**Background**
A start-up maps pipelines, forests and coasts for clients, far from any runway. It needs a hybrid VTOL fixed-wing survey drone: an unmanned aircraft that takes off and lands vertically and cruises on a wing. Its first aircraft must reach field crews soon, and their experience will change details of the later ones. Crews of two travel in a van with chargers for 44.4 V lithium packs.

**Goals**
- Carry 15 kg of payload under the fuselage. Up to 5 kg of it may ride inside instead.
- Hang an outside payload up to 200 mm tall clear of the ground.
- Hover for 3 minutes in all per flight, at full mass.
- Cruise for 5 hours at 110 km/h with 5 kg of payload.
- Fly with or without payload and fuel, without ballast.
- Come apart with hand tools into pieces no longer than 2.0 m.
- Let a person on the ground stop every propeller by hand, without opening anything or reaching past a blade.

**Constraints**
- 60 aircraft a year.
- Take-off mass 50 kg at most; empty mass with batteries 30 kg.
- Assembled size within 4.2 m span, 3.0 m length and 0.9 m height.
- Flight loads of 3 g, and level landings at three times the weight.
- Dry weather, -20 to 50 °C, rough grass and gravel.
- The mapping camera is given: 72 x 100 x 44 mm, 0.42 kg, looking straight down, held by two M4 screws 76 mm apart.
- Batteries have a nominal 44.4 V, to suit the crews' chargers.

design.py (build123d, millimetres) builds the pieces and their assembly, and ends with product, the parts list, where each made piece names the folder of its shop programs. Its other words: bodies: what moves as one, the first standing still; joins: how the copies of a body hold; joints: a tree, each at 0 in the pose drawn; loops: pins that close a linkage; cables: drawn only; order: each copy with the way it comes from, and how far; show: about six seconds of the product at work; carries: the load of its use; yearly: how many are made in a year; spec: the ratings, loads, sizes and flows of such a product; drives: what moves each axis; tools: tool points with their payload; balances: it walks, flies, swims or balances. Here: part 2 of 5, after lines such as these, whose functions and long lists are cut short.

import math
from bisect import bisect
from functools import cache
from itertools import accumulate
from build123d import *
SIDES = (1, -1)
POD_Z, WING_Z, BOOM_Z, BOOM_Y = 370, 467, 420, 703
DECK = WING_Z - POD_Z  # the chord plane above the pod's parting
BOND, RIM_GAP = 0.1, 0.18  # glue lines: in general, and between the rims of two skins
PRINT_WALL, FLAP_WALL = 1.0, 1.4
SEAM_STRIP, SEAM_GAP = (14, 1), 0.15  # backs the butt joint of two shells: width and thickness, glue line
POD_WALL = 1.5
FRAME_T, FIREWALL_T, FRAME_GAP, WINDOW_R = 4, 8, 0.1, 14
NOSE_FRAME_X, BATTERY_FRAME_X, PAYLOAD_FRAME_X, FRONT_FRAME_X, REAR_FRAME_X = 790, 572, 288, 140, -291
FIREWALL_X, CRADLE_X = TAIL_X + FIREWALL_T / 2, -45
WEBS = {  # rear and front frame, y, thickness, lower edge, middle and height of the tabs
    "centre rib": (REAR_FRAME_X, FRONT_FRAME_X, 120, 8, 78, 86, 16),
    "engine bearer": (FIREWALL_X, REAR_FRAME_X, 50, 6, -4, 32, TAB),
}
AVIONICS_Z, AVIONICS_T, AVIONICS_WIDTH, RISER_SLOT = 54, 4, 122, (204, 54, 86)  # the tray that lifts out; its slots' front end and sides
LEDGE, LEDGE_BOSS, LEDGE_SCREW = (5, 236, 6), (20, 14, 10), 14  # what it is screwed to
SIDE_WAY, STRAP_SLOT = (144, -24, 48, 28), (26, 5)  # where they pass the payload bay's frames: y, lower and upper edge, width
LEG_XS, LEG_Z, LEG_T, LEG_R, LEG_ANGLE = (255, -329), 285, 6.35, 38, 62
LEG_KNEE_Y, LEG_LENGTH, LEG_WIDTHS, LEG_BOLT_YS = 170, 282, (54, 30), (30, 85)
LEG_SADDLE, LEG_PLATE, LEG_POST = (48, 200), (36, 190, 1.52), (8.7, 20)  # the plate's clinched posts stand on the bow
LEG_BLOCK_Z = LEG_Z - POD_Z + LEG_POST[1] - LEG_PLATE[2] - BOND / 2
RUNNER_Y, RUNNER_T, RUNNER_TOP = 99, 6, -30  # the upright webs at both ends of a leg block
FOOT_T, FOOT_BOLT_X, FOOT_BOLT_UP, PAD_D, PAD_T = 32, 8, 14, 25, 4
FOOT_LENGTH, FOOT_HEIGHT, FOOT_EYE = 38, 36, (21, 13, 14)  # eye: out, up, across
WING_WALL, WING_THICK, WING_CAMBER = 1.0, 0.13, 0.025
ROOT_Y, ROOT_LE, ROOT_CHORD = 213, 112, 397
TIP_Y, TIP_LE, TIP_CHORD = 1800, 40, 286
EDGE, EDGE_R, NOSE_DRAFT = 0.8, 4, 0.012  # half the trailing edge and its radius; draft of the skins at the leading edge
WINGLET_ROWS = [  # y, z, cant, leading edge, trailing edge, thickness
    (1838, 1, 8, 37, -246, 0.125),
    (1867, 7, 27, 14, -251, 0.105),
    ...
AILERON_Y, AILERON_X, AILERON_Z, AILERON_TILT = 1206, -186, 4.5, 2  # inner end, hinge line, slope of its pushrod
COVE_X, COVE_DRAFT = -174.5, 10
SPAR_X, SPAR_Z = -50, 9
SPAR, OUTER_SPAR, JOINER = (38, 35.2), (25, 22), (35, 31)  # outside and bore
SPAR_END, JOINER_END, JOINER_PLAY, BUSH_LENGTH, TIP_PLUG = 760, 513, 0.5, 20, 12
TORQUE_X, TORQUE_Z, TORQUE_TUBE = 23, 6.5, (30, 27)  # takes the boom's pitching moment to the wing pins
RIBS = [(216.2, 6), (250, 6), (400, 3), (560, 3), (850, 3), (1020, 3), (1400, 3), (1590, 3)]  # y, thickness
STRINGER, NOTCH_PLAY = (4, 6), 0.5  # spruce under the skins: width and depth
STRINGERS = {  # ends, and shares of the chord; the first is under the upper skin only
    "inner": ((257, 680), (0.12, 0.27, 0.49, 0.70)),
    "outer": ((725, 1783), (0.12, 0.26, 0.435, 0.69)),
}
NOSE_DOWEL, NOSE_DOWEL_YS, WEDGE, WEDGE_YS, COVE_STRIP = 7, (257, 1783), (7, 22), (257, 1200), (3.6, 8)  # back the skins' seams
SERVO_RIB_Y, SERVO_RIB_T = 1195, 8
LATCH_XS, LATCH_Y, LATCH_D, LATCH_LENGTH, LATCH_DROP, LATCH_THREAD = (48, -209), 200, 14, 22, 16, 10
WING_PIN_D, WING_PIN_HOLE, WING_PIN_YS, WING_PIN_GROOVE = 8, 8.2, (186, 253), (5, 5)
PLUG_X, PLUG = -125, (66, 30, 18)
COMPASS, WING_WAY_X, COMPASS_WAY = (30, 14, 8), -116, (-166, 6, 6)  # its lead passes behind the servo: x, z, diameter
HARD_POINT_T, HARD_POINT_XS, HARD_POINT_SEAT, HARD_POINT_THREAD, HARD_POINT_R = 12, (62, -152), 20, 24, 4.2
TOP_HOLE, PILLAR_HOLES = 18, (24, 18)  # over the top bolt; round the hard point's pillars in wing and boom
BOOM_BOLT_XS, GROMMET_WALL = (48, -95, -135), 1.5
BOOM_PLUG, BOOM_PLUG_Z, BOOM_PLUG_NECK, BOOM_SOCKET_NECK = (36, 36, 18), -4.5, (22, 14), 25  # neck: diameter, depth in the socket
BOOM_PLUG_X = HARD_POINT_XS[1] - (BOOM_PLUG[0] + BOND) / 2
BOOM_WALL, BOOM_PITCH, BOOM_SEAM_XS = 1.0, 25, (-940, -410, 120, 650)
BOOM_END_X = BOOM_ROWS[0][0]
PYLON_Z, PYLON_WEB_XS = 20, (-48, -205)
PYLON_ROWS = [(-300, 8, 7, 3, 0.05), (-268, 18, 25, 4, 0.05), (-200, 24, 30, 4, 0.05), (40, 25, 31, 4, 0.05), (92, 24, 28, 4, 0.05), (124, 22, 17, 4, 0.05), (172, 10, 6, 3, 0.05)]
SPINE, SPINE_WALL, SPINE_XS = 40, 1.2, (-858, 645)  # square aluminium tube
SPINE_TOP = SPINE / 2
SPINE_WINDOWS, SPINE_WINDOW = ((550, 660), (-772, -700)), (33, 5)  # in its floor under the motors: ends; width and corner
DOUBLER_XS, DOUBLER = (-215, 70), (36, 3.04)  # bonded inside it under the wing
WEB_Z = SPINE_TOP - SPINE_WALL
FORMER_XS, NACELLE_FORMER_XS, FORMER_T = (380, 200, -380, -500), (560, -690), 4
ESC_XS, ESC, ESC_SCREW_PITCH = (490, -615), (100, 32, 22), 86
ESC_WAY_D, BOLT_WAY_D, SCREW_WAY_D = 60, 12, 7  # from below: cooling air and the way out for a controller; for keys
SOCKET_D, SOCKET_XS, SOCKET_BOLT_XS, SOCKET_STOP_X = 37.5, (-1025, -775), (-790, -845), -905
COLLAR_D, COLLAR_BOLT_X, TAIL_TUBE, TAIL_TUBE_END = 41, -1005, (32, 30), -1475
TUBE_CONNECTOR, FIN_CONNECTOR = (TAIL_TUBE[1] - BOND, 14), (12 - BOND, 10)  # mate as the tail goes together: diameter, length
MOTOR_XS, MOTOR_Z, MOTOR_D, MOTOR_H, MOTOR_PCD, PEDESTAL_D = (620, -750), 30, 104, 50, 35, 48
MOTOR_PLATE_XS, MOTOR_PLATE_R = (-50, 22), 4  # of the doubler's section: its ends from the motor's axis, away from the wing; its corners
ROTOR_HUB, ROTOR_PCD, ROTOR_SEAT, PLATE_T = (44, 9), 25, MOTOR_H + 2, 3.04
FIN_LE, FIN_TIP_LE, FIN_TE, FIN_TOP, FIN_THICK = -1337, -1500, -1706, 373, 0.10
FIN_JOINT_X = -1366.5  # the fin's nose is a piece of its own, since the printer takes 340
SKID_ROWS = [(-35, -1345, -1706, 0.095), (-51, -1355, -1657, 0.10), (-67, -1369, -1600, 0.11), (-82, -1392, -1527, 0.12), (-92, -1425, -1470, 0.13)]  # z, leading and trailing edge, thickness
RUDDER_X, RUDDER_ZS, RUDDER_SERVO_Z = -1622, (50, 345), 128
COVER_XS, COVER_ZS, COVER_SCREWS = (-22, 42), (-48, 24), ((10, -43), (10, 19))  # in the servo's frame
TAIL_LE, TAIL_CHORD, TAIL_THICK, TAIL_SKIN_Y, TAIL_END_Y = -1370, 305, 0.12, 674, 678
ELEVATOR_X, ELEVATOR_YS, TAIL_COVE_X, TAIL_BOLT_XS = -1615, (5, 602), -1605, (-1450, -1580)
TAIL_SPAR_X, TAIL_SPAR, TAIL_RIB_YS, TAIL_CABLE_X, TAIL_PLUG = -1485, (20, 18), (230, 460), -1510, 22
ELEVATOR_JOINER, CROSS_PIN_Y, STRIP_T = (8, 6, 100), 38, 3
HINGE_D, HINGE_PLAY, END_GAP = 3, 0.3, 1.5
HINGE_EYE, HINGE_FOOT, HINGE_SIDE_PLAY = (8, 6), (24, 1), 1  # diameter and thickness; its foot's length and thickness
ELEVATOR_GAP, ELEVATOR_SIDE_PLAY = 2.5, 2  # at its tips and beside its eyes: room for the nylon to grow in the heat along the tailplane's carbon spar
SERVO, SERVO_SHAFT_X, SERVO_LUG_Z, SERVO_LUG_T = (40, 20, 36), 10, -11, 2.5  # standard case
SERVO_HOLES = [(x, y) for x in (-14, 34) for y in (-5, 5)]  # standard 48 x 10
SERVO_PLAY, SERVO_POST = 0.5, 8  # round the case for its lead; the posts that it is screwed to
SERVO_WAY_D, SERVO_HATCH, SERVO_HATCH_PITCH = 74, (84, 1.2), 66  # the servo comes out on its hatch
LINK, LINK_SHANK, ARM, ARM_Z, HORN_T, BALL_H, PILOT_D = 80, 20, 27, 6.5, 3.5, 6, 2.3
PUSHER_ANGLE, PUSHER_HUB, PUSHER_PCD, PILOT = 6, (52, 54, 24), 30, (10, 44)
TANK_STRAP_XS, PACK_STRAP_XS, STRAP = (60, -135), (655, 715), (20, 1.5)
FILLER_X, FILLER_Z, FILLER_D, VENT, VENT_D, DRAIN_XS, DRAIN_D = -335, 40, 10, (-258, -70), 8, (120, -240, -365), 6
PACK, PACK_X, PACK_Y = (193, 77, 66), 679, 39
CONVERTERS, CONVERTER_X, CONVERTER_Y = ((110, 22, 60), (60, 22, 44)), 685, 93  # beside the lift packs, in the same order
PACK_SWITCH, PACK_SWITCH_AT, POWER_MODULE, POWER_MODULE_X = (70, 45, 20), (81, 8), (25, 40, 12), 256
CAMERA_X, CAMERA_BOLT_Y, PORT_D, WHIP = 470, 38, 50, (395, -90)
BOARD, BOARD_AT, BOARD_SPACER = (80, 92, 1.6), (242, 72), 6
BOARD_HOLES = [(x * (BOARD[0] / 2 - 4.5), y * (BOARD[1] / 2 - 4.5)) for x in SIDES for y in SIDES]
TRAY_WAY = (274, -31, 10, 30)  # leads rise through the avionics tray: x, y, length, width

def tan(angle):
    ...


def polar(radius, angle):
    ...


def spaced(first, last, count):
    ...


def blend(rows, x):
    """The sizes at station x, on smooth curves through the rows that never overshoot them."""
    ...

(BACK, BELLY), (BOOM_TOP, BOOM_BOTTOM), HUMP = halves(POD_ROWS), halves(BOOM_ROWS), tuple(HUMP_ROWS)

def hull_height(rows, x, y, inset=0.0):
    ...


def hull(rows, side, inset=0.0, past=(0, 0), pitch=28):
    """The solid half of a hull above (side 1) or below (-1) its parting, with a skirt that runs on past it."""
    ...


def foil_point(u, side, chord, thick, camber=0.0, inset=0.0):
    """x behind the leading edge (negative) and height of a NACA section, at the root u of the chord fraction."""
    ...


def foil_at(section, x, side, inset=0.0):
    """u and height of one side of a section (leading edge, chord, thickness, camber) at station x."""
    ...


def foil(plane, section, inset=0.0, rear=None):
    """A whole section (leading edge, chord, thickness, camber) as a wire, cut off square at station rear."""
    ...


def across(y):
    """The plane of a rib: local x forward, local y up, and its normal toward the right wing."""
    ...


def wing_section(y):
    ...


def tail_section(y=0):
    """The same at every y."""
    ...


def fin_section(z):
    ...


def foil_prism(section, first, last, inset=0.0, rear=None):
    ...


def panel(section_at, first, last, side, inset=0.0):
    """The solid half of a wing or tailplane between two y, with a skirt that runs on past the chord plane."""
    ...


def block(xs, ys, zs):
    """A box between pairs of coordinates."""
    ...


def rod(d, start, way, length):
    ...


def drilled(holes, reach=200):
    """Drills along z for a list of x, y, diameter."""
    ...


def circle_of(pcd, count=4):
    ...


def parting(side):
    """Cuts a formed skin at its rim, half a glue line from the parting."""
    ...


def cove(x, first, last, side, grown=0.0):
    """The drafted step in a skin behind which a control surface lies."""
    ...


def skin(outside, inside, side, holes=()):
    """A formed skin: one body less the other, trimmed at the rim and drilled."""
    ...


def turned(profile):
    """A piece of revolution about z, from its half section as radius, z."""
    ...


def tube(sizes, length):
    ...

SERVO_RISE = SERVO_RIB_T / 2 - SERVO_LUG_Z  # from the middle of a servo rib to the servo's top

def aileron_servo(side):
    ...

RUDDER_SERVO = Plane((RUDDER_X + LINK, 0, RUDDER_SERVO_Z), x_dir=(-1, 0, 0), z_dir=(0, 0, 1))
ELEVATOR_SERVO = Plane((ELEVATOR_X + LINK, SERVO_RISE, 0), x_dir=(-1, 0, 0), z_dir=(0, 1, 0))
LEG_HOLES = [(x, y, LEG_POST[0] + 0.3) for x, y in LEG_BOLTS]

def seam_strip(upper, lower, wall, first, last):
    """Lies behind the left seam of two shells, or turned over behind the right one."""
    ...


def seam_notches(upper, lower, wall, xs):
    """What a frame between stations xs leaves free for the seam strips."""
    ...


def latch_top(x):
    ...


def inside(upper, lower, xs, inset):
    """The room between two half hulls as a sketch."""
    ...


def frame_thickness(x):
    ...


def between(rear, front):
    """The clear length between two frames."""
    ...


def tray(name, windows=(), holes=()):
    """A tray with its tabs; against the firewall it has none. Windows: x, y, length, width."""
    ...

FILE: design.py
def make_battery_tray():
    """The straps of packs and converters pass through its two slots."""
    inner, outer = PACK_Y + PACK[1] / 2, CONVERTER_Y - CONVERTERS[0][1] / 2
    slots = [(CONVERTER_X, s * (inner + outer) / 2, PACK_STRAP_XS[1] - PACK_STRAP_XS[0] + STRAP_SLOT[0], outer - inner) for s in SIDES]
    return tray("battery", [*slots, *((PACK_X, s * PACK_Y, 150, 40) for s in SIDES)])


def make_payload_tray():
    """Survey gear is strapped down through its slots, behind and ahead of the camera."""
    slots = [(x, s * 100, *STRAP_SLOT) for x in (320, 360, 540) for s in SIDES]
    windows = [*((355, s * 42, 90, 60) for s in SIDES), (538, 0, 36, 140)]
    return tray("payload", [*slots, *windows], [(CAMERA_X, 0, PORT_D + 2), (*WHIP, 6.5), *((CAMERA_X, s * CAMERA_BOLT_Y, 4.5) for s in SIDES)])


def make_power_tray():
    return tray("power", [(POWER_MODULE_X, s * 56, 40, 48) for s in SIDES])


AVIONICS_XS = between(FRONT_FRAME_X, PAYLOAD_FRAME_X)
LEDGE_SCREW_XS = (AVIONICS_XS[0] + BOND / 2 + LEDGE_SCREW, AVIONICS_XS[1] - BOND / 2 - LEDGE_SCREW)


def make_avionics_tray():
    """Lifts out through the hatch for the fuses; the wings' leads rise through its two slots."""
    (x0, x1), (end, inner, outer) = AVIONICS_XS, RISER_SLOT
    with BuildPart() as piece:
        with BuildSketch():
            with Locations(((x0 + x1) / 2, 0)):
                RectangleRounded(x1 - x0 - 2, 2 * AVIONICS_WIDTH, 4)
            with Locations([(x0, s * (inner + outer) / 2) for s in SIDES]):
                RectangleRounded(2 * (end - x0), outer - inner, 6, mode=Mode.SUBTRACT)
            with Locations(TRAY_WAY[:2]):
                RectangleRounded(*TRAY_WAY[2:], 4, mode=Mode.SUBTRACT)
            with Locations([(BOARD_AT[0] + x, BOARD_AT[1] + y) for x, y in BOARD_HOLES]):
                Circle(1.7, mode=Mode.SUBTRACT)
            with Locations([(x, 0) for x in LEDGE_SCREW_XS]):
                Circle(2.25, mode=Mode.SUBTRACT)
        extrude(amount=AVIONICS_T)
    return piece.part


@cache
def make_tray_ledge():
    """Bonded across a frame's face at x = 0, with the avionics tray on z = 0."""
    with BuildPart() as piece:
        add([block((0, depth), (-width / 2, width / 2), (-height, 0)) for depth, width, height in (LEDGE, LEDGE_BOSS)])
        add(drilled([(LEDGE_SCREW, 0, 5)]), mode=Mode.SUBTRACT)
    return piece.part


def make_tank_tray():
    return tray("tank", [(x, s * 58, 150, 72) for x in (42, -140) for s in SIDES], [(*VENT, VENT_D)])


def make_rear_tray():
    return tray("rear", [(-490, 0, 40, 60)])


def web(name, top, windows):
    """An upright plate between two frames, with its tabs. Windows: x, z, length, height."""
    rear, front, _, thick, bottom, tab_z, tab_h = WEBS[name]
    with BuildPart() as piece:
        with BuildSketch():
            with BuildLine():
                Spline(*top)
                Polyline(top[-1], (top[-1][0], bottom), (top[0][0], bottom), top[0])
            make_face()
            for x in (rear, front):
                with Locations((x, tab_z)):
                    Rectangle(frame_thickness(x), tab_h)
            for x, z, length, height in windows:
                with Locations((x, z)):
                    SlotOverall(length, height, mode=Mode.SUBTRACT) if length > height else Circle(height / 2, mode=Mode.SUBTRACT)
        extrude(amount=thick, dir=(0, 0, 1))
    return piece.part


@cache
def make_centre_rib():
    rear, front, y, thick, *_ = WEBS["centre rib"]
    top = [(x, DECK + hull_height(HUMP, x, y + thick / 2, WING_WALL + FRAME_GAP)) for x in spaced(*between(rear, front), 18)]
    z, bore = DECK + SPAR_Z, SPAR[0] + BOND
    return web("centre rib", top, [(SPAR_X, z, bore, bore), (PLUG_X - 8, z, 70, 22), (66, z, 64, 22), (-230, z - 5, 60, 18)])


@cache
def make_engine_bearer():
    x0, x1 = between(*WEBS["engine bearer"][:2])
    return web("engine bearer", [(x0, 78), ((x0 + x1) / 2, 70), (x1, 78)], [(x, 34, 84, 40) for x in (-462, -358)])


# ======================================================================== Legs
def leg_windows(x):
    with BuildSketch() as windows:
        with Locations([(x, y) for y in (-sum(LEG_BOLT_YS) / 2, 0, sum(LEG_BOLT_YS) / 2)]):
            RectangleRounded(LEG_SADDLE[0] - 10, 34, 5)
    return windows.sketch


def leg_saddle(x, frame_x):
    """Fills between the belly and the flat middle of a leg bow, and runs on under the frame ahead of it."""
    rear, front = x - LEG_SADDLE[0] / 2, frame_x + FRAME_T
    with BuildPart() as piece:
        with BuildSketch(Plane.XY.offset(LEG_Z - POD_Z)):
            with Locations(((rear + front) / 2, 0)):
                RectangleRounded(front - rear, LEG_SADDLE[1], 8)
            add(leg_windows(x), mode=Mode.SUBTRACT)
        extrude(amount=20)
        add(hull(BELLY, -1, -BOND / 2), mode=Mode.SUBTRACT)
        add(drilled(LEG_HOLES), mode=Mode.SUBTRACT)
    return piece.part


def leg_block(x, frame_xs):
    """Backs the belly behind the leg bolts, against the frame ahead; its runners take the moment of a dragging foot."""
    x0, x1 = between(*frame_xs)
    rear, front, floor = x0 + BOND / 2, x1 - BOND / 2, LEG_BLOCK_Z - 20
    with BuildPart() as piece:
        with BuildSketch(Plane.XY.offset(LEG_BLOCK_Z)):
            with Locations((front, 0)):
                Rectangle(front - x + LEG_SADDLE[0] / 2, 2 * RUNNER_Y, align=(Align.MAX, Align.CENTER))
            add(leg_windows(x), mode=Mode.SUBTRACT)
        extrude(amount=floor - LEG_BLOCK_Z)
        add([block((rear, front), (s * RUNNER_Y - RUNNER_T / 2, s * RUNNER_Y + RUNNER_T / 2), (floor, RUNNER_TOP)) for s in SIDES])
        add(hull(BELLY, -1, POD_WALL + BOND / 2), mode=Mode.INTERSECT)
        add(drilled(LEG_HOLES), mode=Mode.SUBTRACT)
    return piece.part


@cache
def make_leg_plate():
    """Holds the four tapped posts of a bow, so that its bolts clamp metal and come out from below."""
    with BuildPart() as piece:
        with BuildSketch():
            RectangleRounded(*LEG_PLATE[:2], 6)
            with Locations([(0, s * y) for s in SIDES for y in LEG_BOLT_YS]):
                Circle(LEG_POST[0] / 2, mode=Mode.SUBTRACT)
        extrude(amount=LEG_PLATE[2])
    return piece.part


def make_front_leg_saddle():
    return leg_saddle(LEG_XS[0], PAYLOAD_FRAME_X)


def make_rear_leg_saddle():
    return leg_saddle(LEG_XS[1], REAR_FRAME_X)


def make_front_leg_block():
    return leg_block(LEG_XS[0], (FRONT_FRAME_X, PAYLOAD_FRAME_X))


def make_rear_leg_block():
    return leg_block(LEG_XS[1], (FIREWALL_X, REAR_FRAME_X))


# The outer face of a leg below its knee: y runs down the leg, z out of it.
SHIN = Pos(0, LEG_KNEE_Y, -LEG_R - LEG_T) * Rot(-LEG_ANGLE, 0, 0) * Pos(0, 0, LEG_R + LEG_T)
FOOT_BOLTS = [(s * FOOT_BOLT_X, LEG_LENGTH - FOOT_BOLT_UP) for s in SIDES]


@cache
def make_leg_bow():
    """A left and a right leg in one spring, which carries their moment across under the pod."""
    top, end = (w / 2 for w in LEG_WIDTHS)
    with BuildPart() as piece:
        add(block((-top, top), (0, LEG_KNEE_Y), (-LEG_T, 0)))
        revolve(piece.faces().sort_by(Axis.Y)[-1], Axis((0, LEG_KNEE_Y, -LEG_R - LEG_T), (-1, 0, 0)), LEG_ANGLE)
        with BuildSketch(Plane(SHIN)):
            Polygon((-top, 0), (top, 0), (end, LEG_LENGTH), (-end, LEG_LENGTH), align=None)
            with Locations(FOOT_BOLTS):
                Circle(2.75, mode=Mode.SUBTRACT)
        extrude(amount=-LEG_T)
        add(drilled([(0, y, 6.6) for y in LEG_BOLT_YS]), mode=Mode.SUBTRACT)
        mirror(about=Plane.XZ)
    return piece.part


# A foot's frame in the leg's: at the heel, on the pad; x points outboard, y up.
SHIN_TOP = SHIN.position
HEEL = Plane((-FOOT_T / 2, SHIN_TOP.Y + (LEG_Z + SHIN_TOP.Z - PAD_T) / tan(LEG_ANGLE), PAD_T - LEG_Z), x_dir=(0, 1, 0), z_dir=(1, 0, 0))


def foot_bolts():
    """Mouth and direction of the foot's two tapped holes."""
    mouths = [HEEL.to_local_coords((SHIN * Pos(x, y)).position) for x, y in FOOT_BOLTS]
    return [(mouth, Vector(*polar(1, 90 - LEG_ANGLE))) for mouth in mouths]


@cache
def make_foot():
    back = -FOOT_HEIGHT / tan(LEG_ANGLE)
    with BuildPart() as piece:
        with BuildSketch() as outline:
            Polygon((0, 0), (FOOT_LENGTH, 0), (FOOT_LENGTH, 22), (14, FOOT_HEIGHT), (back, FOOT_HEIGHT), align=None)
            fillet(outline.vertices(), 3)
            with Locations(FOOT_EYE[:2]):
                Circle(FOOT_EYE[2] / 2, mode=Mode.SUBTRACT)
        extrude(amount=FOOT_T)
        for mouth, way in foot_bolts():
            add([rod(5, mouth, way, 12), rod(4.2, mouth, way, 15)], mode=Mode.SUBTRACT)
    return piece.part


# ======================================================================== Control surfaces
def flap_section(z, radius, length, drop, inset=0.0):
    """A round nose about the hinge, and straight flanks to the trailing edge at length, drop."""
    reach, r = math.hypot(length, drop), radius - inset
    flank = math.degrees(math.acos((radius - EDGE) / reach))
    tail, half = (reach, EDGE) if not inset else (reach * (1 - (inset + 0.5 - EDGE) / (radius - EDGE)), 0.5)
    plane = Plane((0, 0, z), x_dir=(length, drop, 0), z_dir=(0, 0, 1))
    a, b, c, d, nose = (plane.from_local_coords(p) for p in (polar(r, -flank), (tail, -half), (tail, half), polar(r, flank), (-r, 0)))
    return Wire([Edge.make_three_point_arc(d, nose, a), *Wire.make_polygon([a, b, c, d], close=False).edges()])


def flap(ends, horn=0, bosses=(16, 16), wall=FLAP_WALL, eyes=(), play=HINGE_SIDE_PLAY):
    """A hollow control surface with its hinge along z, ribbed, slotted for hinge eyes, and with a horn toward y (1) or -y (-1)."""
    (first, *_), (last, *_) = ends
    floor, half = HINGE_EYE[0] / 2 + 1.5, HINGE_EYE[1] / 2 + play
    with BuildPart() as room:
        add(Solid.make_loft([flap_section(z + step, *sizes, wall) for (z, *sizes), step in zip(ends, (1.5, -1.5))], ruled=True))
        add([block((-20, 100), (-20, 20), (z - 0.5, z + 0.5)) for z in spaced(first, last, round((last - first) / 100) + 1)[1:-1]], mode=Mode.SUBTRACT)
        add([block((-20, 6.5), (-20, 20), zs) for zs in ((first, first + bosses[0]), (last - bosses[1], last))], mode=Mode.SUBTRACT)
        for z in eyes:
            add(block((-20, floor + wall), (-20, 20), (z - half - 5, z + half + 5)), mode=Mode.SUBTRACT)
        if horn:
            add(block((-20, 40), (-20, 20), (ARM_Z - HORN_T - 1, ARM_Z + 1)), mode=Mode.SUBTRACT)
    with BuildPart() as piece:
        add(Solid.make_loft([flap_section(*end) for end in ends], ruled=True))
        add(room.part, mode=Mode.SUBTRACT)
        if horn:
            with BuildSketch(Plane.XY.offset(ARM_Z)):
                Polygon((-3, horn * 4), (30, horn * 1), (4, horn * (ARM + 1.5)), (-3, horn * ARM), align=None)
                with Locations((0, horn * ARM)):
                    Circle(4.5)
                    Circle(1.6, mode=Mode.SUBTRACT)
            extrude(amount=HORN_T, dir=(0, 0, -1))
        for z in eyes:
            add(block((-20, floor), (-20, 20), (z - half, z + half)), mode=Mode.SUBTRACT)
        length, drop = ends[0][2:]
        add(drilled([(0, 0, HINGE_D + HINGE_PLAY), (15, 15 * drop / length, 6)], 700), mode=Mode.SUBTRACT)  # hinge, and the powder's way out
    return piece.part


def flap_end(servo, section, hinge_x, tail):
    """Span, nose radius, chord and drop of a control surface at one end, in its servo's frame."""
    edge = servo.to_local_coords(Vector(tail))
    return edge.Z, (foil_at(section, hinge_x, 1)[1] - foil_at(section, hinge_x, -1)[1]) / 2 - 0.2, edge.X - LINK, edge.Y


def hinge_eye(hinge, seat):
    """Bears a hinge rod at hinge (x, z); its foot is bonded on a wall that runs through the points seat, from below."""
    (d, thick), (length, foot) = HINGE_EYE, HINGE_FOOT
    x, z = hinge
    with BuildPart() as piece:
        with BuildSketch(across(0)):
            Polygon(*seat, *((u - foot, v) for u, v in seat[::-1]), align=None)
        extrude(amount=length / 2, both=True)
        with BuildSketch(across(0)):
            Polygon((x, z - d / 2 + 0.5), *seat, (x, z + d / 2 - 0.5), align=None)
            with Locations(hinge):
                Circle(d / 2)
                Circle((HINGE_D + HINGE_PLAY) / 2, mode=Mode.SUBTRACT)
        extrude(amount=thick / 2, both=True)
    return piece.part


AILERON_EYE_YS = [y for y, _ in RIBS if y > AILERON_Y]


@cache
def make_aileron_eye():
    return hinge_eye((AILERON_X, AILERON_Z), [(COVE_X - BOND + z * tan(COVE_DRAFT), z) for z in (1, 13)])


@cache
def make_elevator_eye():
    return hinge_eye((ELEVATOR_X, 0), [(TAIL_COVE_X - BOND / 2, z) for z in (-7, 7)])


def hinge_rod(ends):
    return rod(HINGE_D, (0, 0, 0), (0, 0, 1), ends[1] - ends[0])


@cache
def make_left_aileron():
    sections = [(y, wing_section(y)) for y in (AILERON_Y + END_GAP, TIP_Y - END_GAP)]
    return flap([flap_end(aileron_servo(1), s, AILERON_X, (s[0] - s[1], y, 0)) for y, s in sections], -1,
                eyes=[y - SERVO_RIB_Y - SERVO_RISE for y in AILERON_EYE_YS])


def make_right_aileron():
    return mirror(make_left_aileron(), Plane.XZ)


@cache
def make_left_rudder():
    return flap([flap_end(RUDDER_SERVO, fin_section(z), RUDDER_X, (FIN_TE, 0, z)) for z in (RUDDER_ZS[0] + 1, RUDDER_ZS[1] - 1)], 1, (10, 10), PRINT_WALL)


def make_right_rudder():
    return mirror(make_left_rudder(), Plane.XZ)


def elevator(side):
    """Half the elevator, with a socket for the joiner and its cross pin at the inner end."""
    ends = [flap_end(ELEVATOR_SERVO, tail_section(), ELEVATOR_X, (TAIL_LE - TAIL_CHORD, side * y, 0)) for y in ELEVATOR_YS[::side]]
    d, _, length = ELEVATOR_JOINER
    with BuildPart() as piece:
        add(flap(ends, -1 if side > 0 else 0, (length / 2, 16)[::side], eyes=[side * y - SERVO_RISE for y in TAIL_RIB_YS], play=ELEVATOR_SIDE_PLAY))
        add(rod(d + BOND, (0, 0, -SERVO_RISE - length / 2 - 1), (0, 0, 1), length + 2), mode=Mode.SUBTRACT)
        add(rod(2.1, (0, -20, side * CROSS_PIN_Y - SERVO_RISE), (0, 1, 0), 40), mode=Mode.SUBTRACT)
    return piece.part


def make_left_elevator():
    return elevator(1)


def make_right_elevator():
    return elevator(-1)


def make_elevator_joiner():
    length = ELEVATOR_JOINER[2]
    with BuildPart() as piece:
        add(tube(ELEVATOR_JOINER, length))
        add([rod(2.1, (0, -10, length / 2 + s * CROSS_PIN_Y), (0, 1, 0), 20) for s in SIDES], mode=Mode.SUBTRACT)
    return piece.part


SERVO_XS = (-SERVO_SHAFT_X - SERVO_PLAY, SERVO[0] - SERVO_SHAFT_X + SERVO_PLAY)  # the room that the case takes
POST_XS = (SERVO_XS[0] - SERVO_POST, SERVO_XS[1] + SERVO_POST)


def servo_posts(ys):
    """What a servo's lugs are screwed to, in its frame."""
    return [block(xs, ys, (SERVO_LUG_Z - SERVO_POST, SERVO_LUG_Z)) for xs in zip(SERVO_XS, POST_XS)]


def servo_pilots():
    return [rod(PILOT_D, (x, y, SERVO_LUG_Z - SERVO_POST - 1), (0, 0, 1), SERVO_POST + 2) for x, y in SERVO_HOLES]


def servo_way(servo):
    """x, y and diameter of the hole in a lower skin under a servo and its rib."""
    middle = servo.from_local_coords((SERVO[0] / 2 - SERVO_SHAFT_X, 0, -SERVO_RISE))
    return middle.X, middle.Y, SERVO_WAY_D


HATCH_BOSS = (7, 5)


def hatch_screws(servo, section_at):
    """Where the two screws of a servo's hatch bear; they go up into the rib."""
    x, y, _ = servo_way(servo)
    return [Vector(at, y, round(foil_at(section_at(y), at, -1)[1] - 2, 1)) for at in (x + s * SERVO_HATCH_PITCH / 2 for s in SIDES)]


def servo_notch(servo, section_at):
    """What a rib leaves free for a servo on its hatch, and for the hatch's screws."""
    d, height = HATCH_BOSS
    rooms = [block(SERVO_XS, (-40, SERVO[1] / 2 + SERVO_PLAY), (-50, 10)), block((POST_XS[0] - SERVO_PLAY, POST_XS[1] + SERVO_PLAY), (-40, SERVO[1] / 2 - SERVO_PLAY), (-50, 10))]
    seats = [Pos(at) * cutter for at in hatch_screws(servo, section_at) for cutter in (block((-d / 2 - 1.2, d / 2 + 1.2), (-d, d), (-5, height)), rod(PILOT_D, (0, 0, 0), (0, 0, 1), 14))]
    return [*(servo.location * room for room in rooms), *seats]


def servo_hatch(servo, section_at):
    """Carries a servo, fills the hole under it and lies on the lower skin round that; it has a slot for the arm."""
    (x, y, _), (d, thick), screws = servo_way(servo), SERVO_HATCH, hatch_screws(servo, section_at)
    outside, on_skin, flush = (panel(section_at, y - d, y + d, -1, inset) for inset in (-RIM_GAP - thick, -RIM_GAP, WING_WALL))
    with BuildPart() as piece:
        with BuildSketch():
            with Locations((x, y)):
                Circle(d / 2)
        extrude(amount=-30)
        add(outside, mode=Mode.INTERSECT)
        add([flush, on_skin - rod(SERVO_WAY_D - 0.6, (x, y, 0), (0, 0, -1), 30)], mode=Mode.SUBTRACT)
        add([(servo.location * post) & on_skin for post in servo_posts((-40, 0))])
        add([servo.location * post for post in servo_posts((0, SERVO[1] / 2 - 1))])
        add([rod(HATCH_BOSS[0], at, (0, 0, 1), HATCH_BOSS[1]) for at in screws])
        add([rod(3.2, at, (0, 0, 1), HATCH_BOSS[1]) for at in screws], mode=Mode.SUBTRACT)
        add([servo.location * cutter for cutter in (block((-14, 14), (-40, 0), (ARM_Z - HORN_T - 1, ARM_Z + 1)), *servo_pilots())], mode=Mode.SUBTRACT)
    return piece.part


# ======================================================================== Wing
PILLAR_XS = (0, *BOOM_BOLT_XS)
WING_HOLES = {  # by upper and lower skin
    1: [(0, BOOM_Y, TOP_HOLE)],
    -1: [*((x, BOOM_Y, PILLAR_HOLES[0]) for x in PILLAR_XS), (BOOM_PLUG_X, BOOM_Y, BOOM_PLUG_NECK[0] + 1), servo_way(aileron_servo(1))],
}
HINGE_HOLE = ((AILERON_X, AILERON_Y + 2, AILERON_Z), 4, 7)  # through the end wall of the cove: mouth, diameter, depth
RIB_INSET = WING_WALL + BOND


def wing_body(side, inset=0.0, past=0.0):
    return panel(wing_section, ROOT_Y + BOND - past, TIP_Y + past, side, inset) - cove(COVE_X, AILERON_Y, TIP_Y + 50, side, inset)


@cache
def make_left_upper_skin():
    mouth, d, depth = HINGE_HOLE
    with BuildPart() as piece:
        add(skin(wing_body(1), wing_body(1, WING_WALL, 1), 1, WING_HOLES[1]))
        add(rod(d, mouth, (0, -1, 0), depth), mode=Mode.SUBTRACT)
    return piece.part


@cache
def make_left_lower_skin():
    return skin(wing_body(-1), wing_body(-1, WING_WALL, 1), -1, WING_HOLES[-1])


def make_right_upper_skin():
    return mirror(make_left_upper_skin(), Plane.XZ)


def make_right_lower_skin():
    return mirror(make_left_lower_skin(), Plane.XZ)


@cache
def make_left_wing_hatch():
    return servo_hatch(aileron_servo(1), wing_section)


def make_right_wing_hatch():
    return mirror(make_left_wing_hatch(), Plane.XZ)


def spar_hole(y):
    return (SPAR if y < SPAR_END else OUTER_SPAR)[0] + BOND


# ---- Spruce strips in the wing; each runs along z, with y up or out toward its skin
STRIP_INSET = WING_WALL + SEAM_GAP
NOSE_DOWEL_BACK = STRIP_INSET + NOSE_DOWEL / 2 + BOND  # from the leading edge to the dowel's axis
RIB_NOSE = NOSE_DOWEL_BACK + NOSE_DOWEL / 2 + NOTCH_PLAY  # and to where the ribs end
COVE_STRIP_YS = (AILERON_Y, STRINGERS["outer"][0][1])


def under_skin(y, share, side, inset=STRIP_INSET):
    """A point under the upper (1) or lower skin, at a share of the chord."""
    le, *shape = wing_section(y)
    x, z = foil_point(math.sqrt(share), side, *shape, inset)
    return Vector(le + x, y, z)


def stringers(name):
    """Share of the chord and side of each stringer of a set."""
    shares = STRINGERS[name][1]
    return [*((share, 1) for share in shares), *((share, -1) for share in shares[1:])]


def outward(y, share, side):
    return under_skin(y, share, side, 0) - under_skin(y, share, side, 1)


def rib_notches(y):
    """What a rib leaves free for the stringers and the nose dowel."""
    with BuildSketch() as notches:
        for share, side in stringers("inner" if y < BOOM_Y else "outer"):
            at, out = under_skin(y, share, side), outward(y, share, side)
            with Locations((at.X, at.Z)):
                Rectangle(2 * STRINGER[1] + BOND, STRINGER[0] + NOTCH_PLAY, rotation=math.degrees(math.atan2(out.Z, out.X)))
        with Locations((wing_section(y)[0], 0)):
            Rectangle(2 * RIB_NOSE, 40)
    return notches.sketch


def strip(corners, ends):
    with BuildPart() as piece:
        with BuildSketch():
            Polygon(*corners, align=None)
        extrude(amount=ends[1] - ends[0], dir=(0, 0, 1))
    return piece.part


@cache
def make_stringer(name):
    half, depth = STRINGER[0] / 2, STRINGER[1]
    return strip([(-half, -depth), (half, -depth), (half, 0), (-half, 0)], STRINGERS[name][0])


def wedge_corners():
    """From the trailing edge forward."""
    le, chord, *_ = section = wing_section(sum(WEDGE_YS) / 2)
    return [(x, round(foil_at(section, le - chord + x, side, STRIP_INSET + BOND / 2)[1], 1)) for side in (-1, 1) for x in WEDGE[::-side]]


@cache
def make_trailing_wedge():
    return strip(wedge_corners(), WEDGE_YS)


def cove_corners():
    """From the cove's wall forward."""
    depth, half = COVE_STRIP[0], COVE_STRIP[1] / 2
    return [(0, 0), (half * tan(COVE_DRAFT), -half), (depth, -half), (depth, half), (half * tan(COVE_DRAFT), half)]


@cache
def make_cove_strip():
    return strip(cove_corners(), COVE_STRIP_YS)


@cache
def nose_dowel(ends):
    with BuildPart() as piece:
        Cylinder(NOSE_DOWEL / 2, ends[1] - ends[0], align=(Align.CENTER, Align.CENTER, Align.MIN))
    return piece.part

@cache
def make_rib(number):
    """Wing ribs from the root outward; the first two carry the wing pins, the last a compass."""
    y, thick = RIBS[number - 1]
    le, chord, *_ = section = wing_section(y + thick / 2)
    with BuildPart() as piece:
        with BuildSketch():
            add(Face(foil(Plane.XY, section, RIB_INSET, COVE_X + 5 if y > AILERON_Y else le - 0.92 * chord)))
            with Locations((SPAR_X, SPAR_Z)):
                Circle(spar_hole(y) / 2, mode=Mode.SUBTRACT)
            if y < BOOM_Y:
                with Locations((TORQUE_X, TORQUE_Z)):
                    Circle((TORQUE_TUBE[0] + BOND) / 2, mode=Mode.SUBTRACT)
                with Locations((PLUG_X, SPAR_Z)):
                    if number == 1:
                        Rectangle(PLUG[0] + BOND, PLUG[2] + BOND, mode=Mode.SUBTRACT)
                    else:
                        SlotOverall(58, 12, mode=Mode.SUBTRACT)
            else:
                front, rear = le - 0.14 * chord, SPAR_X + spar_hole(y) / 2 + 10
                with Locations(((front + rear) / 2, 0.02 * chord)):
                    SlotOverall(front - rear, 0.04 * chord, mode=Mode.SUBTRACT)
                if number < len(RIBS):
                    with Locations((WING_WAY_X, SPAR_Z - 1.5)):
                        SlotOverall(44, 12, mode=Mode.SUBTRACT)
            if number <= 2:
                with Locations([(x, latch_top(x) - LATCH_DROP) for x in LATCH_XS]):
                    Circle((WING_PIN_D + BOND) / 2, mode=Mode.SUBTRACT)
            else:
                add(rib_notches(y), mode=Mode.SUBTRACT)
        extrude(amount=thick, dir=(0, 0, 1))
    return piece.part


@cache
def make_servo_rib():
    """Takes the screws of the aileron servo's hatch and the hinge rod's inner end; it fits either wing."""
    half = SERVO_RIB_T / 2
    with BuildPart() as piece:
        add(foil_prism(wing_section(SERVO_RIB_Y + half), -half, half, RIB_INSET, -225))
        add([Pos(0, -SERVO_RIB_Y, 0) * cutter for cutter in servo_notch(aileron_servo(1), wing_section)], mode=Mode.SUBTRACT)
        with BuildSketch(across(half)):
            add(rib_notches(SERVO_RIB_Y))
            for x, z, d in ((SPAR_X, SPAR_Z, spar_hole(SERVO_RIB_Y)), (AILERON_X, AILERON_Z, HINGE_D + 0.1), COMPASS_WAY):
                with Locations((x, z)):
                    Circle(d / 2)
            with Locations((-2, 6.5)):
                SlotOverall(52, 14)
        extrude(amount=SERVO_RIB_T, mode=Mode.SUBTRACT)
    return piece.part


TORQUE_LENGTH = BOOM_Y + HARD_POINT_T / 2 - ROOT_Y - BOND
HARD_POINT_WINDOW = (-115, 9, 24, 20)  # x, z, length, height
PILLAR_Z = BOOM_Z + SPINE_TOP - WING_Z


@cache
def make_hard_point():
    """The rib that the boom is bolted to; its pillars stand on the spine, so that the bolts clamp only metal."""
    front, rear = HARD_POINT_XS
    with BuildPart() as piece:
        with BuildSketch() as outline:
            add(Face(foil(Plane.XY, wing_section(BOOM_Y + HARD_POINT_T / 2), RIB_INSET, rear)))
            with Locations((front, 0)):
                Rectangle(100, 100, align=(Align.MIN, Align.CENTER), mode=Mode.SUBTRACT)
            with Locations([(x, PILLAR_Z) for x in PILLAR_XS]):
                Rectangle(HARD_POINT_T, -PILLAR_Z, align=(Align.CENTER, Align.MIN))
            fillet(outline.vertices().filter_by(lambda v: PILLAR_Z + 1 < v.Y < 0 and rear + 1 < v.X < front - 1), HARD_POINT_R)
            with Locations((0, HARD_POINT_SEAT + 15)):
                RectangleRounded(20, 30, HARD_POINT_R, mode=Mode.SUBTRACT)
            for x, z, d in ((SPAR_X, SPAR_Z, spar_hole(BOOM_Y)), (TORQUE_X, TORQUE_Z, TORQUE_TUBE[0] + BOND)):
                with Locations((x, z)):
                    Circle(d / 2, mode=Mode.SUBTRACT)
            with Locations(HARD_POINT_WINDOW[:2]):
                RectangleRounded(*HARD_POINT_WINDOW[2:], 5, mode=Mode.SUBTRACT)
        extrude(amount=HARD_POINT_T, dir=(0, 0, 1))
        for x in PILLAR_XS:
            mouth = (x, PILLAR_Z, HARD_POINT_T / 2)
            add([rod(5, mouth, (0, 1, 0), HARD_POINT_THREAD + 4), rod(6, mouth, (0, 1, 0), HARD_POINT_THREAD)] if x else rod(6.6, mouth, (0, 1, 0), 60), mode=Mode.SUBTRACT)
    return piece.part


@cache
def make_spar_bush():
    """Centres the outer spar in the inner one."""
    r, bore = SPAR[1] / 2 - 0.1, OUTER_SPAR[0] / 2 + 0.1
    return turned([(bore, 0), (r - 1, 0), (r, 1), (r, BUSH_LENGTH - 1), (r - 1, BUSH_LENGTH), (bore, BUSH_LENGTH)])


def wing_pin_profile():
    """Cone nose, groove for the plunger, and the shank that is bonded into the first two ribs."""
    r, (neck, width), length = WING_PIN_D / 2, WING_PIN_GROOVE, WING_PIN_YS[1] - WING_PIN_YS[0]
    near, far = (LATCH_Y - WING_PIN_YS[0] + s * width / 2 for s in (-1, 1))
    return [(0, 0), (1.5, 0), (r, 7), (r, near), (neck / 2, near), (neck / 2, far), (r, far), (r, length - 0.5), (r - 0.5, length), (0, length)]


@cache
def make_wing_pin():
    return turned(wing_pin_profile())


@cache
def make_left_tip():
    """The upturned tip, with a plug that is bonded into the skins."""
    rows = [(0, TIP_Y + BOND, 0, 0, TIP_LE, TIP_LE - TIP_CHORD, WING_THICK), *((k + 1, *row) for k, row in enumerate(WINGLET_ROWS))]

    def section(k, wall=0.0):
        y, z, cant, le, te, thick = blend(rows, k)
        chord, nose = le - te, wall * (1 + k)
        plane = Plane((0, y, z), x_dir=(1, 0, 0), z_dir=(0, *polar(-1, cant)))
        return foil(plane, (le - nose, chord - nose, (thick * chord - 2 * wall) / (chord - nose), WING_CAMBER), 0.5 * wall, te + 0.2 * chord if wall else None)

    with BuildPart() as room:
        add(Solid.make_loft([section(k, 0.9 + k * k / 10) for k in spaced(0.1, 3, 7)]))
        add(rod(7, (AILERON_X, TIP_Y, AILERON_Z), (0, 1, 0), 90), mode=Mode.SUBTRACT)
    with BuildPart() as piece:
        add(Solid.make_loft([section(k) for k in spaced(0, len(WINGLET_ROWS), 11)]))
        add(foil_prism(wing_section(TIP_Y), TIP_Y - TIP_PLUG, TIP_Y + 1, RIB_INSET, COVE_X + 5))
        add(room.part, mode=Mode.SUBTRACT)
        with BuildSketch(across(TIP_Y + 6)):
            with Locations((SPAR_X, SPAR_Z)):
                Circle(spar_hole(TIP_Y) / 2)
            with Locations((-110, 7), (-6, 5.5)):
                SlotOverall(50, 18)
        extrude(amount=TIP_PLUG + 8, mode=Mode.SUBTRACT)
        add(rod(HINGE_D + 0.1, (AILERON_X, TIP_Y - 1, AILERON_Z), (0, 1, 0), 100), mode=Mode.SUBTRACT)
    return piece.part


def make_right_tip():
    return mirror(make_left_tip(), Plane.XZ)


# ======================================================================== Booms
MOTOR_BOLTS = circle_of(MOTOR_PCD)
ESC_SCREW_XS = [x + s * ESC_SCREW_PITCH / 2 for x in ESC_XS for s in SIDES]
KEY_WAYS = [*((x, 0, BOLT_WAY_D) for x in BOOM_BOLT_XS), *((x, 0, SCREW_WAY_D) for x in ESC_SCREW_XS)]
BOOM_HOLES = {  # by upper and lower skin
    1: [*((x, 0, PEDESTAL_D + 0.5) for x in MOTOR_XS), *((x, 0, PILLAR_HOLES[1]) for x in PILLAR_XS), (BOOM_PLUG_X, 0, BOOM_PLUG_NECK[0] + 1)],
    -1: [*((x, 0, ESC_WAY_D) for x in MOTOR_XS), *KEY_WAYS],
}
WING_BOLT_HOLES = [*((x, 0, 6.6) for x in BOOM_BOLT_XS), (BOOM_PLUG_X, 0, BOOM_SOCKET_NECK)]
SPINE_HOLES = {  # by its top and its floor
    1: [*((x + dx, dy, 4.5) for x in MOTOR_XS for dx, dy in MOTOR_BOLTS), *WING_BOLT_HOLES, (0, 0, 6.6), *((x, 0, 4.2) for x in ESC_SCREW_XS)],
    -1: KEY_WAYS,
}


def boom_body(side, inset=0.0, past=0.0):
    """Half a boom: open at the tail, closed at the nose."""
    return hull(BOOM_TOP if side > 0 else BOOM_BOTTOM, side, inset, (past, -inset), BOOM_PITCH)


def boom_skin(side):
    with BuildPart() as shell:
        add(boom_body(side))
        split(bisect_by=parting(side))
        add(boom_body(side, BOOM_WALL, 1), mode=Mode.SUBTRACT)
        add(drilled(BOOM_HOLES[side]), mode=Mode.SUBTRACT)
    return shell.part


@cache
def make_boom_top():
    return boom_skin(1)


@cache
def make_boom_bottom():
    return boom_skin(-1)


@cache
def make_boom_seam(number):
    return seam_strip(BOOM_TOP, BOOM_BOTTOM, BOOM_WALL, *BOOM_SEAM_XS[number - 1 : number + 1])


@cache
def make_spine():
    """The closed tube that carries motors, tail and wing bolts in bending and torsion, with controllers and leads inside."""
    with BuildPart() as piece:
        with BuildSketch(Plane.YZ.offset(SPINE_XS[0])):
            Rectangle(SPINE, SPINE)
            Rectangle(2 * WEB_Z, 2 * WEB_Z, mode=Mode.SUBTRACT)
        extrude(amount=SPINE_XS[1] - SPINE_XS[0])
        with BuildSketch():
            for rear, front in SPINE_WINDOWS:
                with Locations(((rear + front) / 2, 0)):
                    RectangleRounded(front - rear, *SPINE_WINDOW)
        extrude(amount=-SPINE, mode=Mode.SUBTRACT)
        add([rod(d, (x, y, 0), (0, 0, side), SPINE) for side, holes in SPINE_HOLES.items() for x, y, d in holes], mode=Mode.SUBTRACT)
        add([rod(5.2, (x, -30, 0), (0, 1, 0), 60) for x in SOCKET_BOLT_XS], mode=Mode.SUBTRACT)
    return piece.part


@cache
def make_spine_doubler():
    """Spreads the wing bolts' pull, and makes up for the socket's hole."""
    with BuildPart() as piece:
        with BuildSketch():
            with Locations((sum(DOUBLER_XS) / 2, 0)):
                RectangleRounded(DOUBLER_XS[1] - DOUBLER_XS[0], DOUBLER[0], 8)
            for x, y, d in (*WING_BOLT_HOLES, (0, 0, 8.7)):
                with Locations((x, y)):
                    Circle(d / 2, mode=Mode.SUBTRACT)
        extrude(amount=DOUBLER[1])
    return piece.part


@cache
def make_motor_plate():
    """Bonded inside the spine under a motor, it carries the screws' pull out to the side walls."""
    with BuildPart() as piece:
        with BuildSketch():
            with Locations((sum(MOTOR_PLATE_XS) / 2, 0)):
                RectangleRounded(MOTOR_PLATE_XS[1] - MOTOR_PLATE_XS[0], DOUBLER[0], MOTOR_PLATE_R)
            with Locations(MOTOR_BOLTS):
                Circle(2.25, mode=Mode.SUBTRACT)
        extrude(amount=DOUBLER[1])
    return piece.part


def former(xs):
    """Holds the skins on the spine."""
    with BuildPart() as piece:
        with BuildSketch():
            add(inside(BOOM_TOP, BOOM_BOTTOM, xs, BOOM_WALL + FRAME_GAP))
            add(seam_notches(BOOM_TOP, BOOM_BOTTOM, BOOM_WALL, xs), mode=Mode.SUBTRACT)
            Rectangle(SPINE + BOND, SPINE + BOND, mode=Mode.SUBTRACT)
        extrude(amount=FORMER_T, dir=(0, 0, 1))
    return piece.part


@cache
def make_boom_former():
    return former(FORMER_XS)


@cache
def make_nacelle_former():
    return former([x + s * FORMER_T / 2 for x in NACELLE_FORMER_XS for s in SIDES])


@cache
def make_pylon():
    """Fairs a boom into the wing, round the hard point's pillars."""
    chord_plane = WING_Z - BOOM_Z
    with BuildPart() as piece:
        add(Pos(0, 0, PYLON_Z) * hull(tuple(PYLON_ROWS), 1, pitch=18))
        with BuildSketch():
            with Locations((-85, 0)):
                RectangleRounded(310, 38, 12)
            with Locations([(x, 0) for x in PYLON_WEB_XS]):
                Rectangle(3, 40, mode=Mode.SUBTRACT)
        extrude(amount=60, mode=Mode.SUBTRACT)
        add(boom_body(1, -BOND), mode=Mode.SUBTRACT)
        section = wing_section(BOOM_Y - 20)
        add(Pos(0, 0, chord_plane) * foil_prism(section, -40, 40), mode=Mode.SUBTRACT)
        add(block((-400, section[0] + 10), (-40, 40), (chord_plane - 1, 80)), mode=Mode.SUBTRACT)
    return piece.part


PEDESTAL_BORE = 20


@cache
def make_motor_pedestal():
    r, h = PEDESTAL_D / 2, MOTOR_Z - SPINE_TOP
    with BuildPart() as piece:
        add(turned([(PEDESTAL_BORE / 2, 0), (r - 0.5, 0), (r, 0.5), (r, h - 0.5), (r - 0.5, h), (PEDESTAL_BORE / 2, h)]))
        add(drilled([(x, y, 4.5) for x, y in MOTOR_BOLTS]), mode=Mode.SUBTRACT)
    return piece.part


# The tail socket's z runs forward from the collar's end.
SOCKET_LENGTH, COLLAR_LENGTH, SOCKET_DEPTH = SOCKET_XS[1] - SOCKET_XS[0], BOOM_END_X - BOND - SOCKET_XS[0], SOCKET_STOP_X - SOCKET_XS[0]
SOCKET_BORES = (TAIL_TUBE[0] + 0.2, TAIL_TUBE[1], 35)  # for the tail tube, at its stop, and ahead of that


@cache
def make_tail_socket():
    r, collar, (seat, stop, relief) = SOCKET_D / 2, COLLAR_D / 2, (d / 2 for d in SOCKET_BORES)
    with BuildPart() as piece:
        add(turned([(seat + 0.8, 0), (collar - 1, 0), (collar, 1), (collar, COLLAR_LENGTH), (r, COLLAR_LENGTH), (r, SOCKET_LENGTH - 0.5), (r - 0.5, SOCKET_LENGTH),
                    (relief, SOCKET_LENGTH), (relief, SOCKET_DEPTH + 6), (stop, SOCKET_DEPTH + 6), (stop, SOCKET_DEPTH), (seat, SOCKET_DEPTH), (seat, 0.8)]))
        add([rod(5.2, (0, -30, x - SOCKET_XS[0]), (0, 1, 0), 60) for x in SOCKET_BOLT_XS], mode=Mode.SUBTRACT)
        add(rod(5.2, (-30, 0, COLLAR_BOLT_X - SOCKET_XS[0]), (1, 0, 0), 60), mode=Mode.SUBTRACT)
    return piece.part


TAIL_TUBE_LENGTH = SOCKET_STOP_X - TAIL_TUBE_END
TAIL_TUBE_HOLES = [(COLLAR_BOLT_X - TAIL_TUBE_END, (1, 0, 0)), (TAIL_BOLT_XS[0] - TAIL_TUBE_END, (0, 1, 0))]


@cache
def make_tail_tube():
    with BuildPart() as piece:
        add(tube(TAIL_TUBE, TAIL_TUBE_LENGTH))
        add([rod(5.2, Vector(0, 0, z) - Vector(way) * 20, way, 40) for z, way in TAIL_TUBE_HOLES], mode=Mode.SUBTRACT)
    return piece.part


@cache
def make_tube_plug():
    """Keeps the fin's screw from crushing the tail tube, and lets the cables pass below it."""
    screw_z, r = TAIL_TUBE_HOLES[1][0], (TAIL_TUBE[1] - BOND) / 2
    with BuildPart() as piece:
        with BuildSketch(Plane.XY.offset(screw_z - 9)):
            Circle(r)
            Circle(r - 2, mode=Mode.SUBTRACT)
            Rectangle(8.4, 2 * r - 2)
        extrude(amount=18)
        add(rod(5.5, (0, -r, screw_z), (0, 1, 0), 2 * r), mode=Mode.SUBTRACT)
    return piece.part


@cache
def make_rotor_plate():
    with BuildPart() as piece:
        with BuildSketch():
            Circle(ROTOR_HUB[0] / 2 - 3)
            Circle(PILOT[0] / 2 + 0.1, mode=Mode.SUBTRACT)
            with Locations(circle_of(ROTOR_PCD)):
                Circle(2.25, mode=Mode.SUBTRACT)
        extrude(amount=PLATE_T)
    return piece.part


# ======================================================================== Tail
FIN_PAD_Y, STUB_Y = 20.5, TAIL_END_Y + BOND / 2 - BOOM_Y  # the left fin's outer screw pads and its inner stub
RUDDER_NOTCH_X = RUDDER_X + 10.6
RUDDER_WIRE_Z = RUDDER_ZS[0] - 14
RUDDER_WIRE_LENGTH = FIN_TOP - 1 - RUDDER_WIRE_Z


def fin_wire(z, section, inset=0.0):
    return foil(Plane.XY.offset(z), section, inset, section[0] - section[1] + 22 * inset if inset else None)


def skid_wire(row, inset=0.0):
    z, le, te, thick = row
    return fin_wire(z, (le, le - te, thick, 0), inset)


def fin_blade(inset=0.0):
    return Solid.make_loft([fin_wire(z, fin_section(z), inset) for z in (0, FIN_TOP - 4 - inset)], ruled=True)


@cache
def fin_body():
    """Blade, skid and the fairing round the tail tube."""
    le, chord, *_ = fin_section(FIN_TOP)
    crest = [*(fin_wire(z, fin_section(z)) for z in (0, FIN_TOP - 4)), fin_wire(FIN_TOP, (le - 3, chord - 3, FIN_THICK / 2, 0))]
    r = TAIL_TUBE[0] / 2
    with BuildPart() as body:
        add(Solid.make_loft([skid_wire(SKID_ROWS[0]), *crest], ruled=True))
        add(Solid.make_loft([skid_wire(row) for row in SKID_ROWS]))
        with BuildSketch():
            with BuildLine():
                line = Spline((FIN_LE + 19, r + 1.6), (FIN_LE - 25, r + 4), (FIN_LE - 85, r + 3.8), (TAIL_TUBE_END - 25, r - 1))
                Polyline(line @ 1, (TAIL_TUBE_END - 25, 0), (FIN_LE + 19, 0), line @ 0)
            make_face()
        revolve(axis=Axis.X)
    return body.part


def tube_seat():
    return rod(TAIL_TUBE[0] + HINGE_PLAY, (TAIL_TUBE_END, 0, 0), (1, 0, 0), 200)


def cover_box(grown=0.0):
    """The servo cover's window in the left fin's inner face."""
    with BuildPart() as box:
        with BuildSketch(Plane.XZ.offset(-4)):
            with Locations((sum(COVER_XS) / 2, sum(COVER_ZS) / 2)):
                RectangleRounded(COVER_XS[1] - COVER_XS[0] + 2 * grown, COVER_ZS[1] - COVER_ZS[0] + 2 * grown, 5)
        extrude(amount=-30)
    return RUDDER_SERVO.location * box.part


def cover_screws():
    """Where the cover's screws bear, in the left fin."""
    points = [RUDDER_SERVO.from_local_coords((x, 0, z)) for x, z in COVER_SCREWS]
    return [Vector(p.X, -round(foil_at(fin_section(p.Z), p.X, 1)[1] + 0.8, 1), p.Z) for p in points]


@cache
def make_left_fin():
    low, high = RUDDER_ZS
    with BuildPart() as room:
        add(Solid.make_loft([*(skid_wire(SKID_ROWS[k], 1.5) for k in (3, 2, 0)), *(fin_wire(z, fin_section(z), PRINT_WALL) for z in (0, FIN_TOP - 5))], ruled=True))
        add(foil_prism(tail_section(), STUB_Y + 1.5, 0, 1.2, TAIL_LE - TAIL_CHORD + 25))
        add([
            block((FIN_JOINT_X - 1.5, FIN_LE), (-30, 30), (-100, 100)),
            rod(TAIL_TUBE[0] + 3, (TAIL_TUBE_END - 3, 0, 0), (1, 0, 0), 200),
            *(rod(11, (x, -30, 0), (0, 1, 0), 60) for x in TAIL_BOLT_XS),
            block((FIN_TE - 1, RUDDER_NOTCH_X + 1.2), (-20, 20), (low - 1.2, high + 1.2)),
            rod(FIN_CONNECTOR[0] + 3, (TAIL_CABLE_X, STUB_Y, 0), (0, 1, 0), FIN_CONNECTOR[1] - 2),
            rod(8, (RUDDER_X, 0, RUDDER_WIRE_Z - 3), (0, 0, 1), FIN_TOP),
            block((TAIL_SPAR_X - 0.6, TAIL_SPAR_X + 0.6), (-20, 20), (20, 270)),  # spar web
            *(block((FIN_TE, FIN_LE), (-20, 20), (z - 0.5, z + 0.5)) for z in (68, 175, 280)),  # ribs
        ], mode=Mode.SUBTRACT)
    with BuildPart() as piece:
        add(fin_body())
        add(foil_prism(tail_section(), STUB_Y, 0))
        add([rod(11.5, (x, 0, 0), (0, 1, 0), FIN_PAD_Y) for x in TAIL_BOLT_XS])
        split(bisect_by=Plane.YZ.offset(FIN_JOINT_X), keep=Keep.BOTTOM)
        add(room.part, mode=Mode.SUBTRACT)
        add(cover_box(0.3), mode=Mode.SUBTRACT)
        for at, way in zip(cover_screws(), (-1, 1)):  # lugs for the cover's screws
            add(block((at.X - 4, at.X + 4), (at.Y + 2.4, at.Y + 10), (at.Z - way * 3.5, at.Z + way * 9)))
            add(block((at.X - 4, at.X + 4), (at.Y + 1.4, at.Y + 10), (at.Z + way * 5.6, at.Z + way * 9)))
        add([
            tube_seat(),
            block((FIN_TE - 1, RUDDER_NOTCH_X), (-20, 20), RUDDER_ZS),
            rod(HINGE_D + 0.1, (RUDDER_X, 0, RUDDER_WIRE_Z), (0, 0, 1), FIN_TOP),
            *(rod(5.5, (x, -30, 0), (0, 1, 0), 60) for x in TAIL_BOLT_XS),
            *(rod(1.7, at, (0, 1, 0), 12) for at in cover_screws()),
            rod(22, (TAIL_TUBE_END - 6, 0, 0), (1, 0, 0), 10),  # cable ways
            rod(FIN_CONNECTOR[0] + BOND, (TAIL_CABLE_X, -30, 0), (0, 1, 0), 20),
            rod(12, (TAIL_CABLE_X - 18, 0, 60), (0, 0, 1), 230),
            rod(8, (TAIL_SPAR_X + 20, 0, 60), (0, 0, 1), 130),
        ], mode=Mode.SUBTRACT)
    return piece.part


def make_right_fin():
    return mirror(make_left_fin(), Plane.XZ)


@cache
def make_fin_nose():
    with BuildPart() as piece:
        add(fin_body())
        split(bisect_by=Plane.YZ.offset(FIN_JOINT_X + BOND / 2))
        add(tube_seat(), mode=Mode.SUBTRACT)
    return piece.part


@cache
def make_left_servo_cover():
    """A piece of the fin's inner face, with the rudder's servo on its back."""
    with BuildPart() as piece:
        add(fin_blade())
        add(fin_blade(1.3), mode=Mode.SUBTRACT)
        add(cover_box(), mode=Mode.INTERSECT)
        add([(RUDDER_SERVO.location * post) & fin_blade(0.5) for post in servo_posts((-9, 20))])
        add([rod(6, at, (0, 1, 0), 2.4) for at in cover_screws()])
        add([rod(2.6, at - Vector(0, 2, 0), (0, 1, 0), 8) for at in cover_screws()], mode=Mode.SUBTRACT)
        add([RUDDER_SERVO.location * pilot for pilot in servo_pilots()], mode=Mode.SUBTRACT)
        add(RUDDER_SERVO.location * block((-13, 13), (5, 30), (0, 12)), mode=Mode.SUBTRACT)  # the arm's slot
    return piece.part


def make_right_servo_cover():
    return mirror(make_left_servo_cover(), Plane.XZ)


@cache
def make_rudder_wire():
    with BuildPart() as piece:
        Cylinder(HINGE_D / 2, RUDDER_WIRE_LENGTH, align=(Align.CENTER, Align.CENTER, Align.MIN))
    return piece.part


TAIL_HOLES = {1: [], -1: [servo_way(ELEVATOR_SERVO)]}


def tail_body(side, inset=0.0, past=0.0):
    return panel(tail_section, -TAIL_SKIN_Y - past, TAIL_SKIN_Y + past, side, inset)


def tail_skin(side):
    with BuildPart() as piece:
        add(skin(tail_body(side), tail_body(side, WING_WALL, 1), side, TAIL_HOLES[side]))
        split(bisect_by=Plane.YZ.offset(TAIL_COVE_X))
    return piece.part


def make_tail_upper_skin():
    return tail_skin(1)


def make_tail_lower_skin():
    return tail_skin(-1)


def make_tail_hatch():
    return servo_hatch(ELEVATOR_SERVO, tail_section)


@cache
def make_tail_rib():
    with BuildPart() as piece:
        with BuildSketch():
            add(Face(foil(Plane.XY, tail_section(), RIB_INSET, TAIL_COVE_X + STRIP_T + BOND)))
            with Locations((TAIL_SPAR_X, 0)):
                Circle((TAIL_SPAR[0] + BOND) / 2, mode=Mode.SUBTRACT)
            with Locations((TAIL_SPAR_X - 50, 0), (TAIL_SPAR_X + 50, 0)):
                SlotOverall(64, 16, mode=Mode.SUBTRACT)
            with Locations((TAIL_LE, 0)):
                Rectangle(2 * RIB_NOSE, 40, mode=Mode.SUBTRACT)
        extrude(amount=STRIP_T, dir=(0, 0, 1))
    return piece.part


STRIP_YS = (SERVO_RIB_T / 2 + BOND / 2, TAIL_SKIN_Y - TAIL_PLUG - BOND)
TAIL_DOWEL_YS = (1 - STRIP_YS[1], STRIP_YS[1] - 1)


@cache
def make_tail_strip():
    """Closes the tailplane ahead of the elevator."""
    with BuildPart() as piece:
        with BuildSketch():
            Rectangle(STRIP_YS[1] - STRIP_YS[0], 2 * round(foil_at(tail_section(), TAIL_COVE_X, 1, RIB_INSET)[1], 1))
        extrude(amount=STRIP_T)
    return piece.part


def make_tail_servo_rib():
    """Takes the screws of the elevator servo's hatch, and is the elevator's middle bearing."""
    half, lug = SERVO_RIB_T / 2, 7
    with BuildPart() as piece:
        add(foil_prism(tail_section(), -half, half, RIB_INSET, TAIL_COVE_X))
        with BuildSketch(across(half)):
            with Locations((ELEVATOR_X + lug, 0)):
                SlotOverall(4 * lug, 2 * lug)
        extrude(amount=SERVO_RIB_T)
        add(servo_notch(ELEVATOR_SERVO, tail_section), mode=Mode.SUBTRACT)
        with BuildSketch(across(half)):
            with Locations((TAIL_SPAR_X, 0)):
                Circle((TAIL_SPAR[0] + BOND) / 2)
            with Locations((ELEVATOR_X, 0)):
                Circle((ELEVATOR_JOINER[0] + HINGE_PLAY) / 2)
            with Locations((TAIL_SPAR_X + 54, 0)):
                SlotOverall(72, 22)
            with Locations((TAIL_LE, 0)):
                Rectangle(2 * RIB_NOSE, 40)
        extrude(amount=SERVO_RIB_T, mode=Mode.SUBTRACT)
    return piece.part
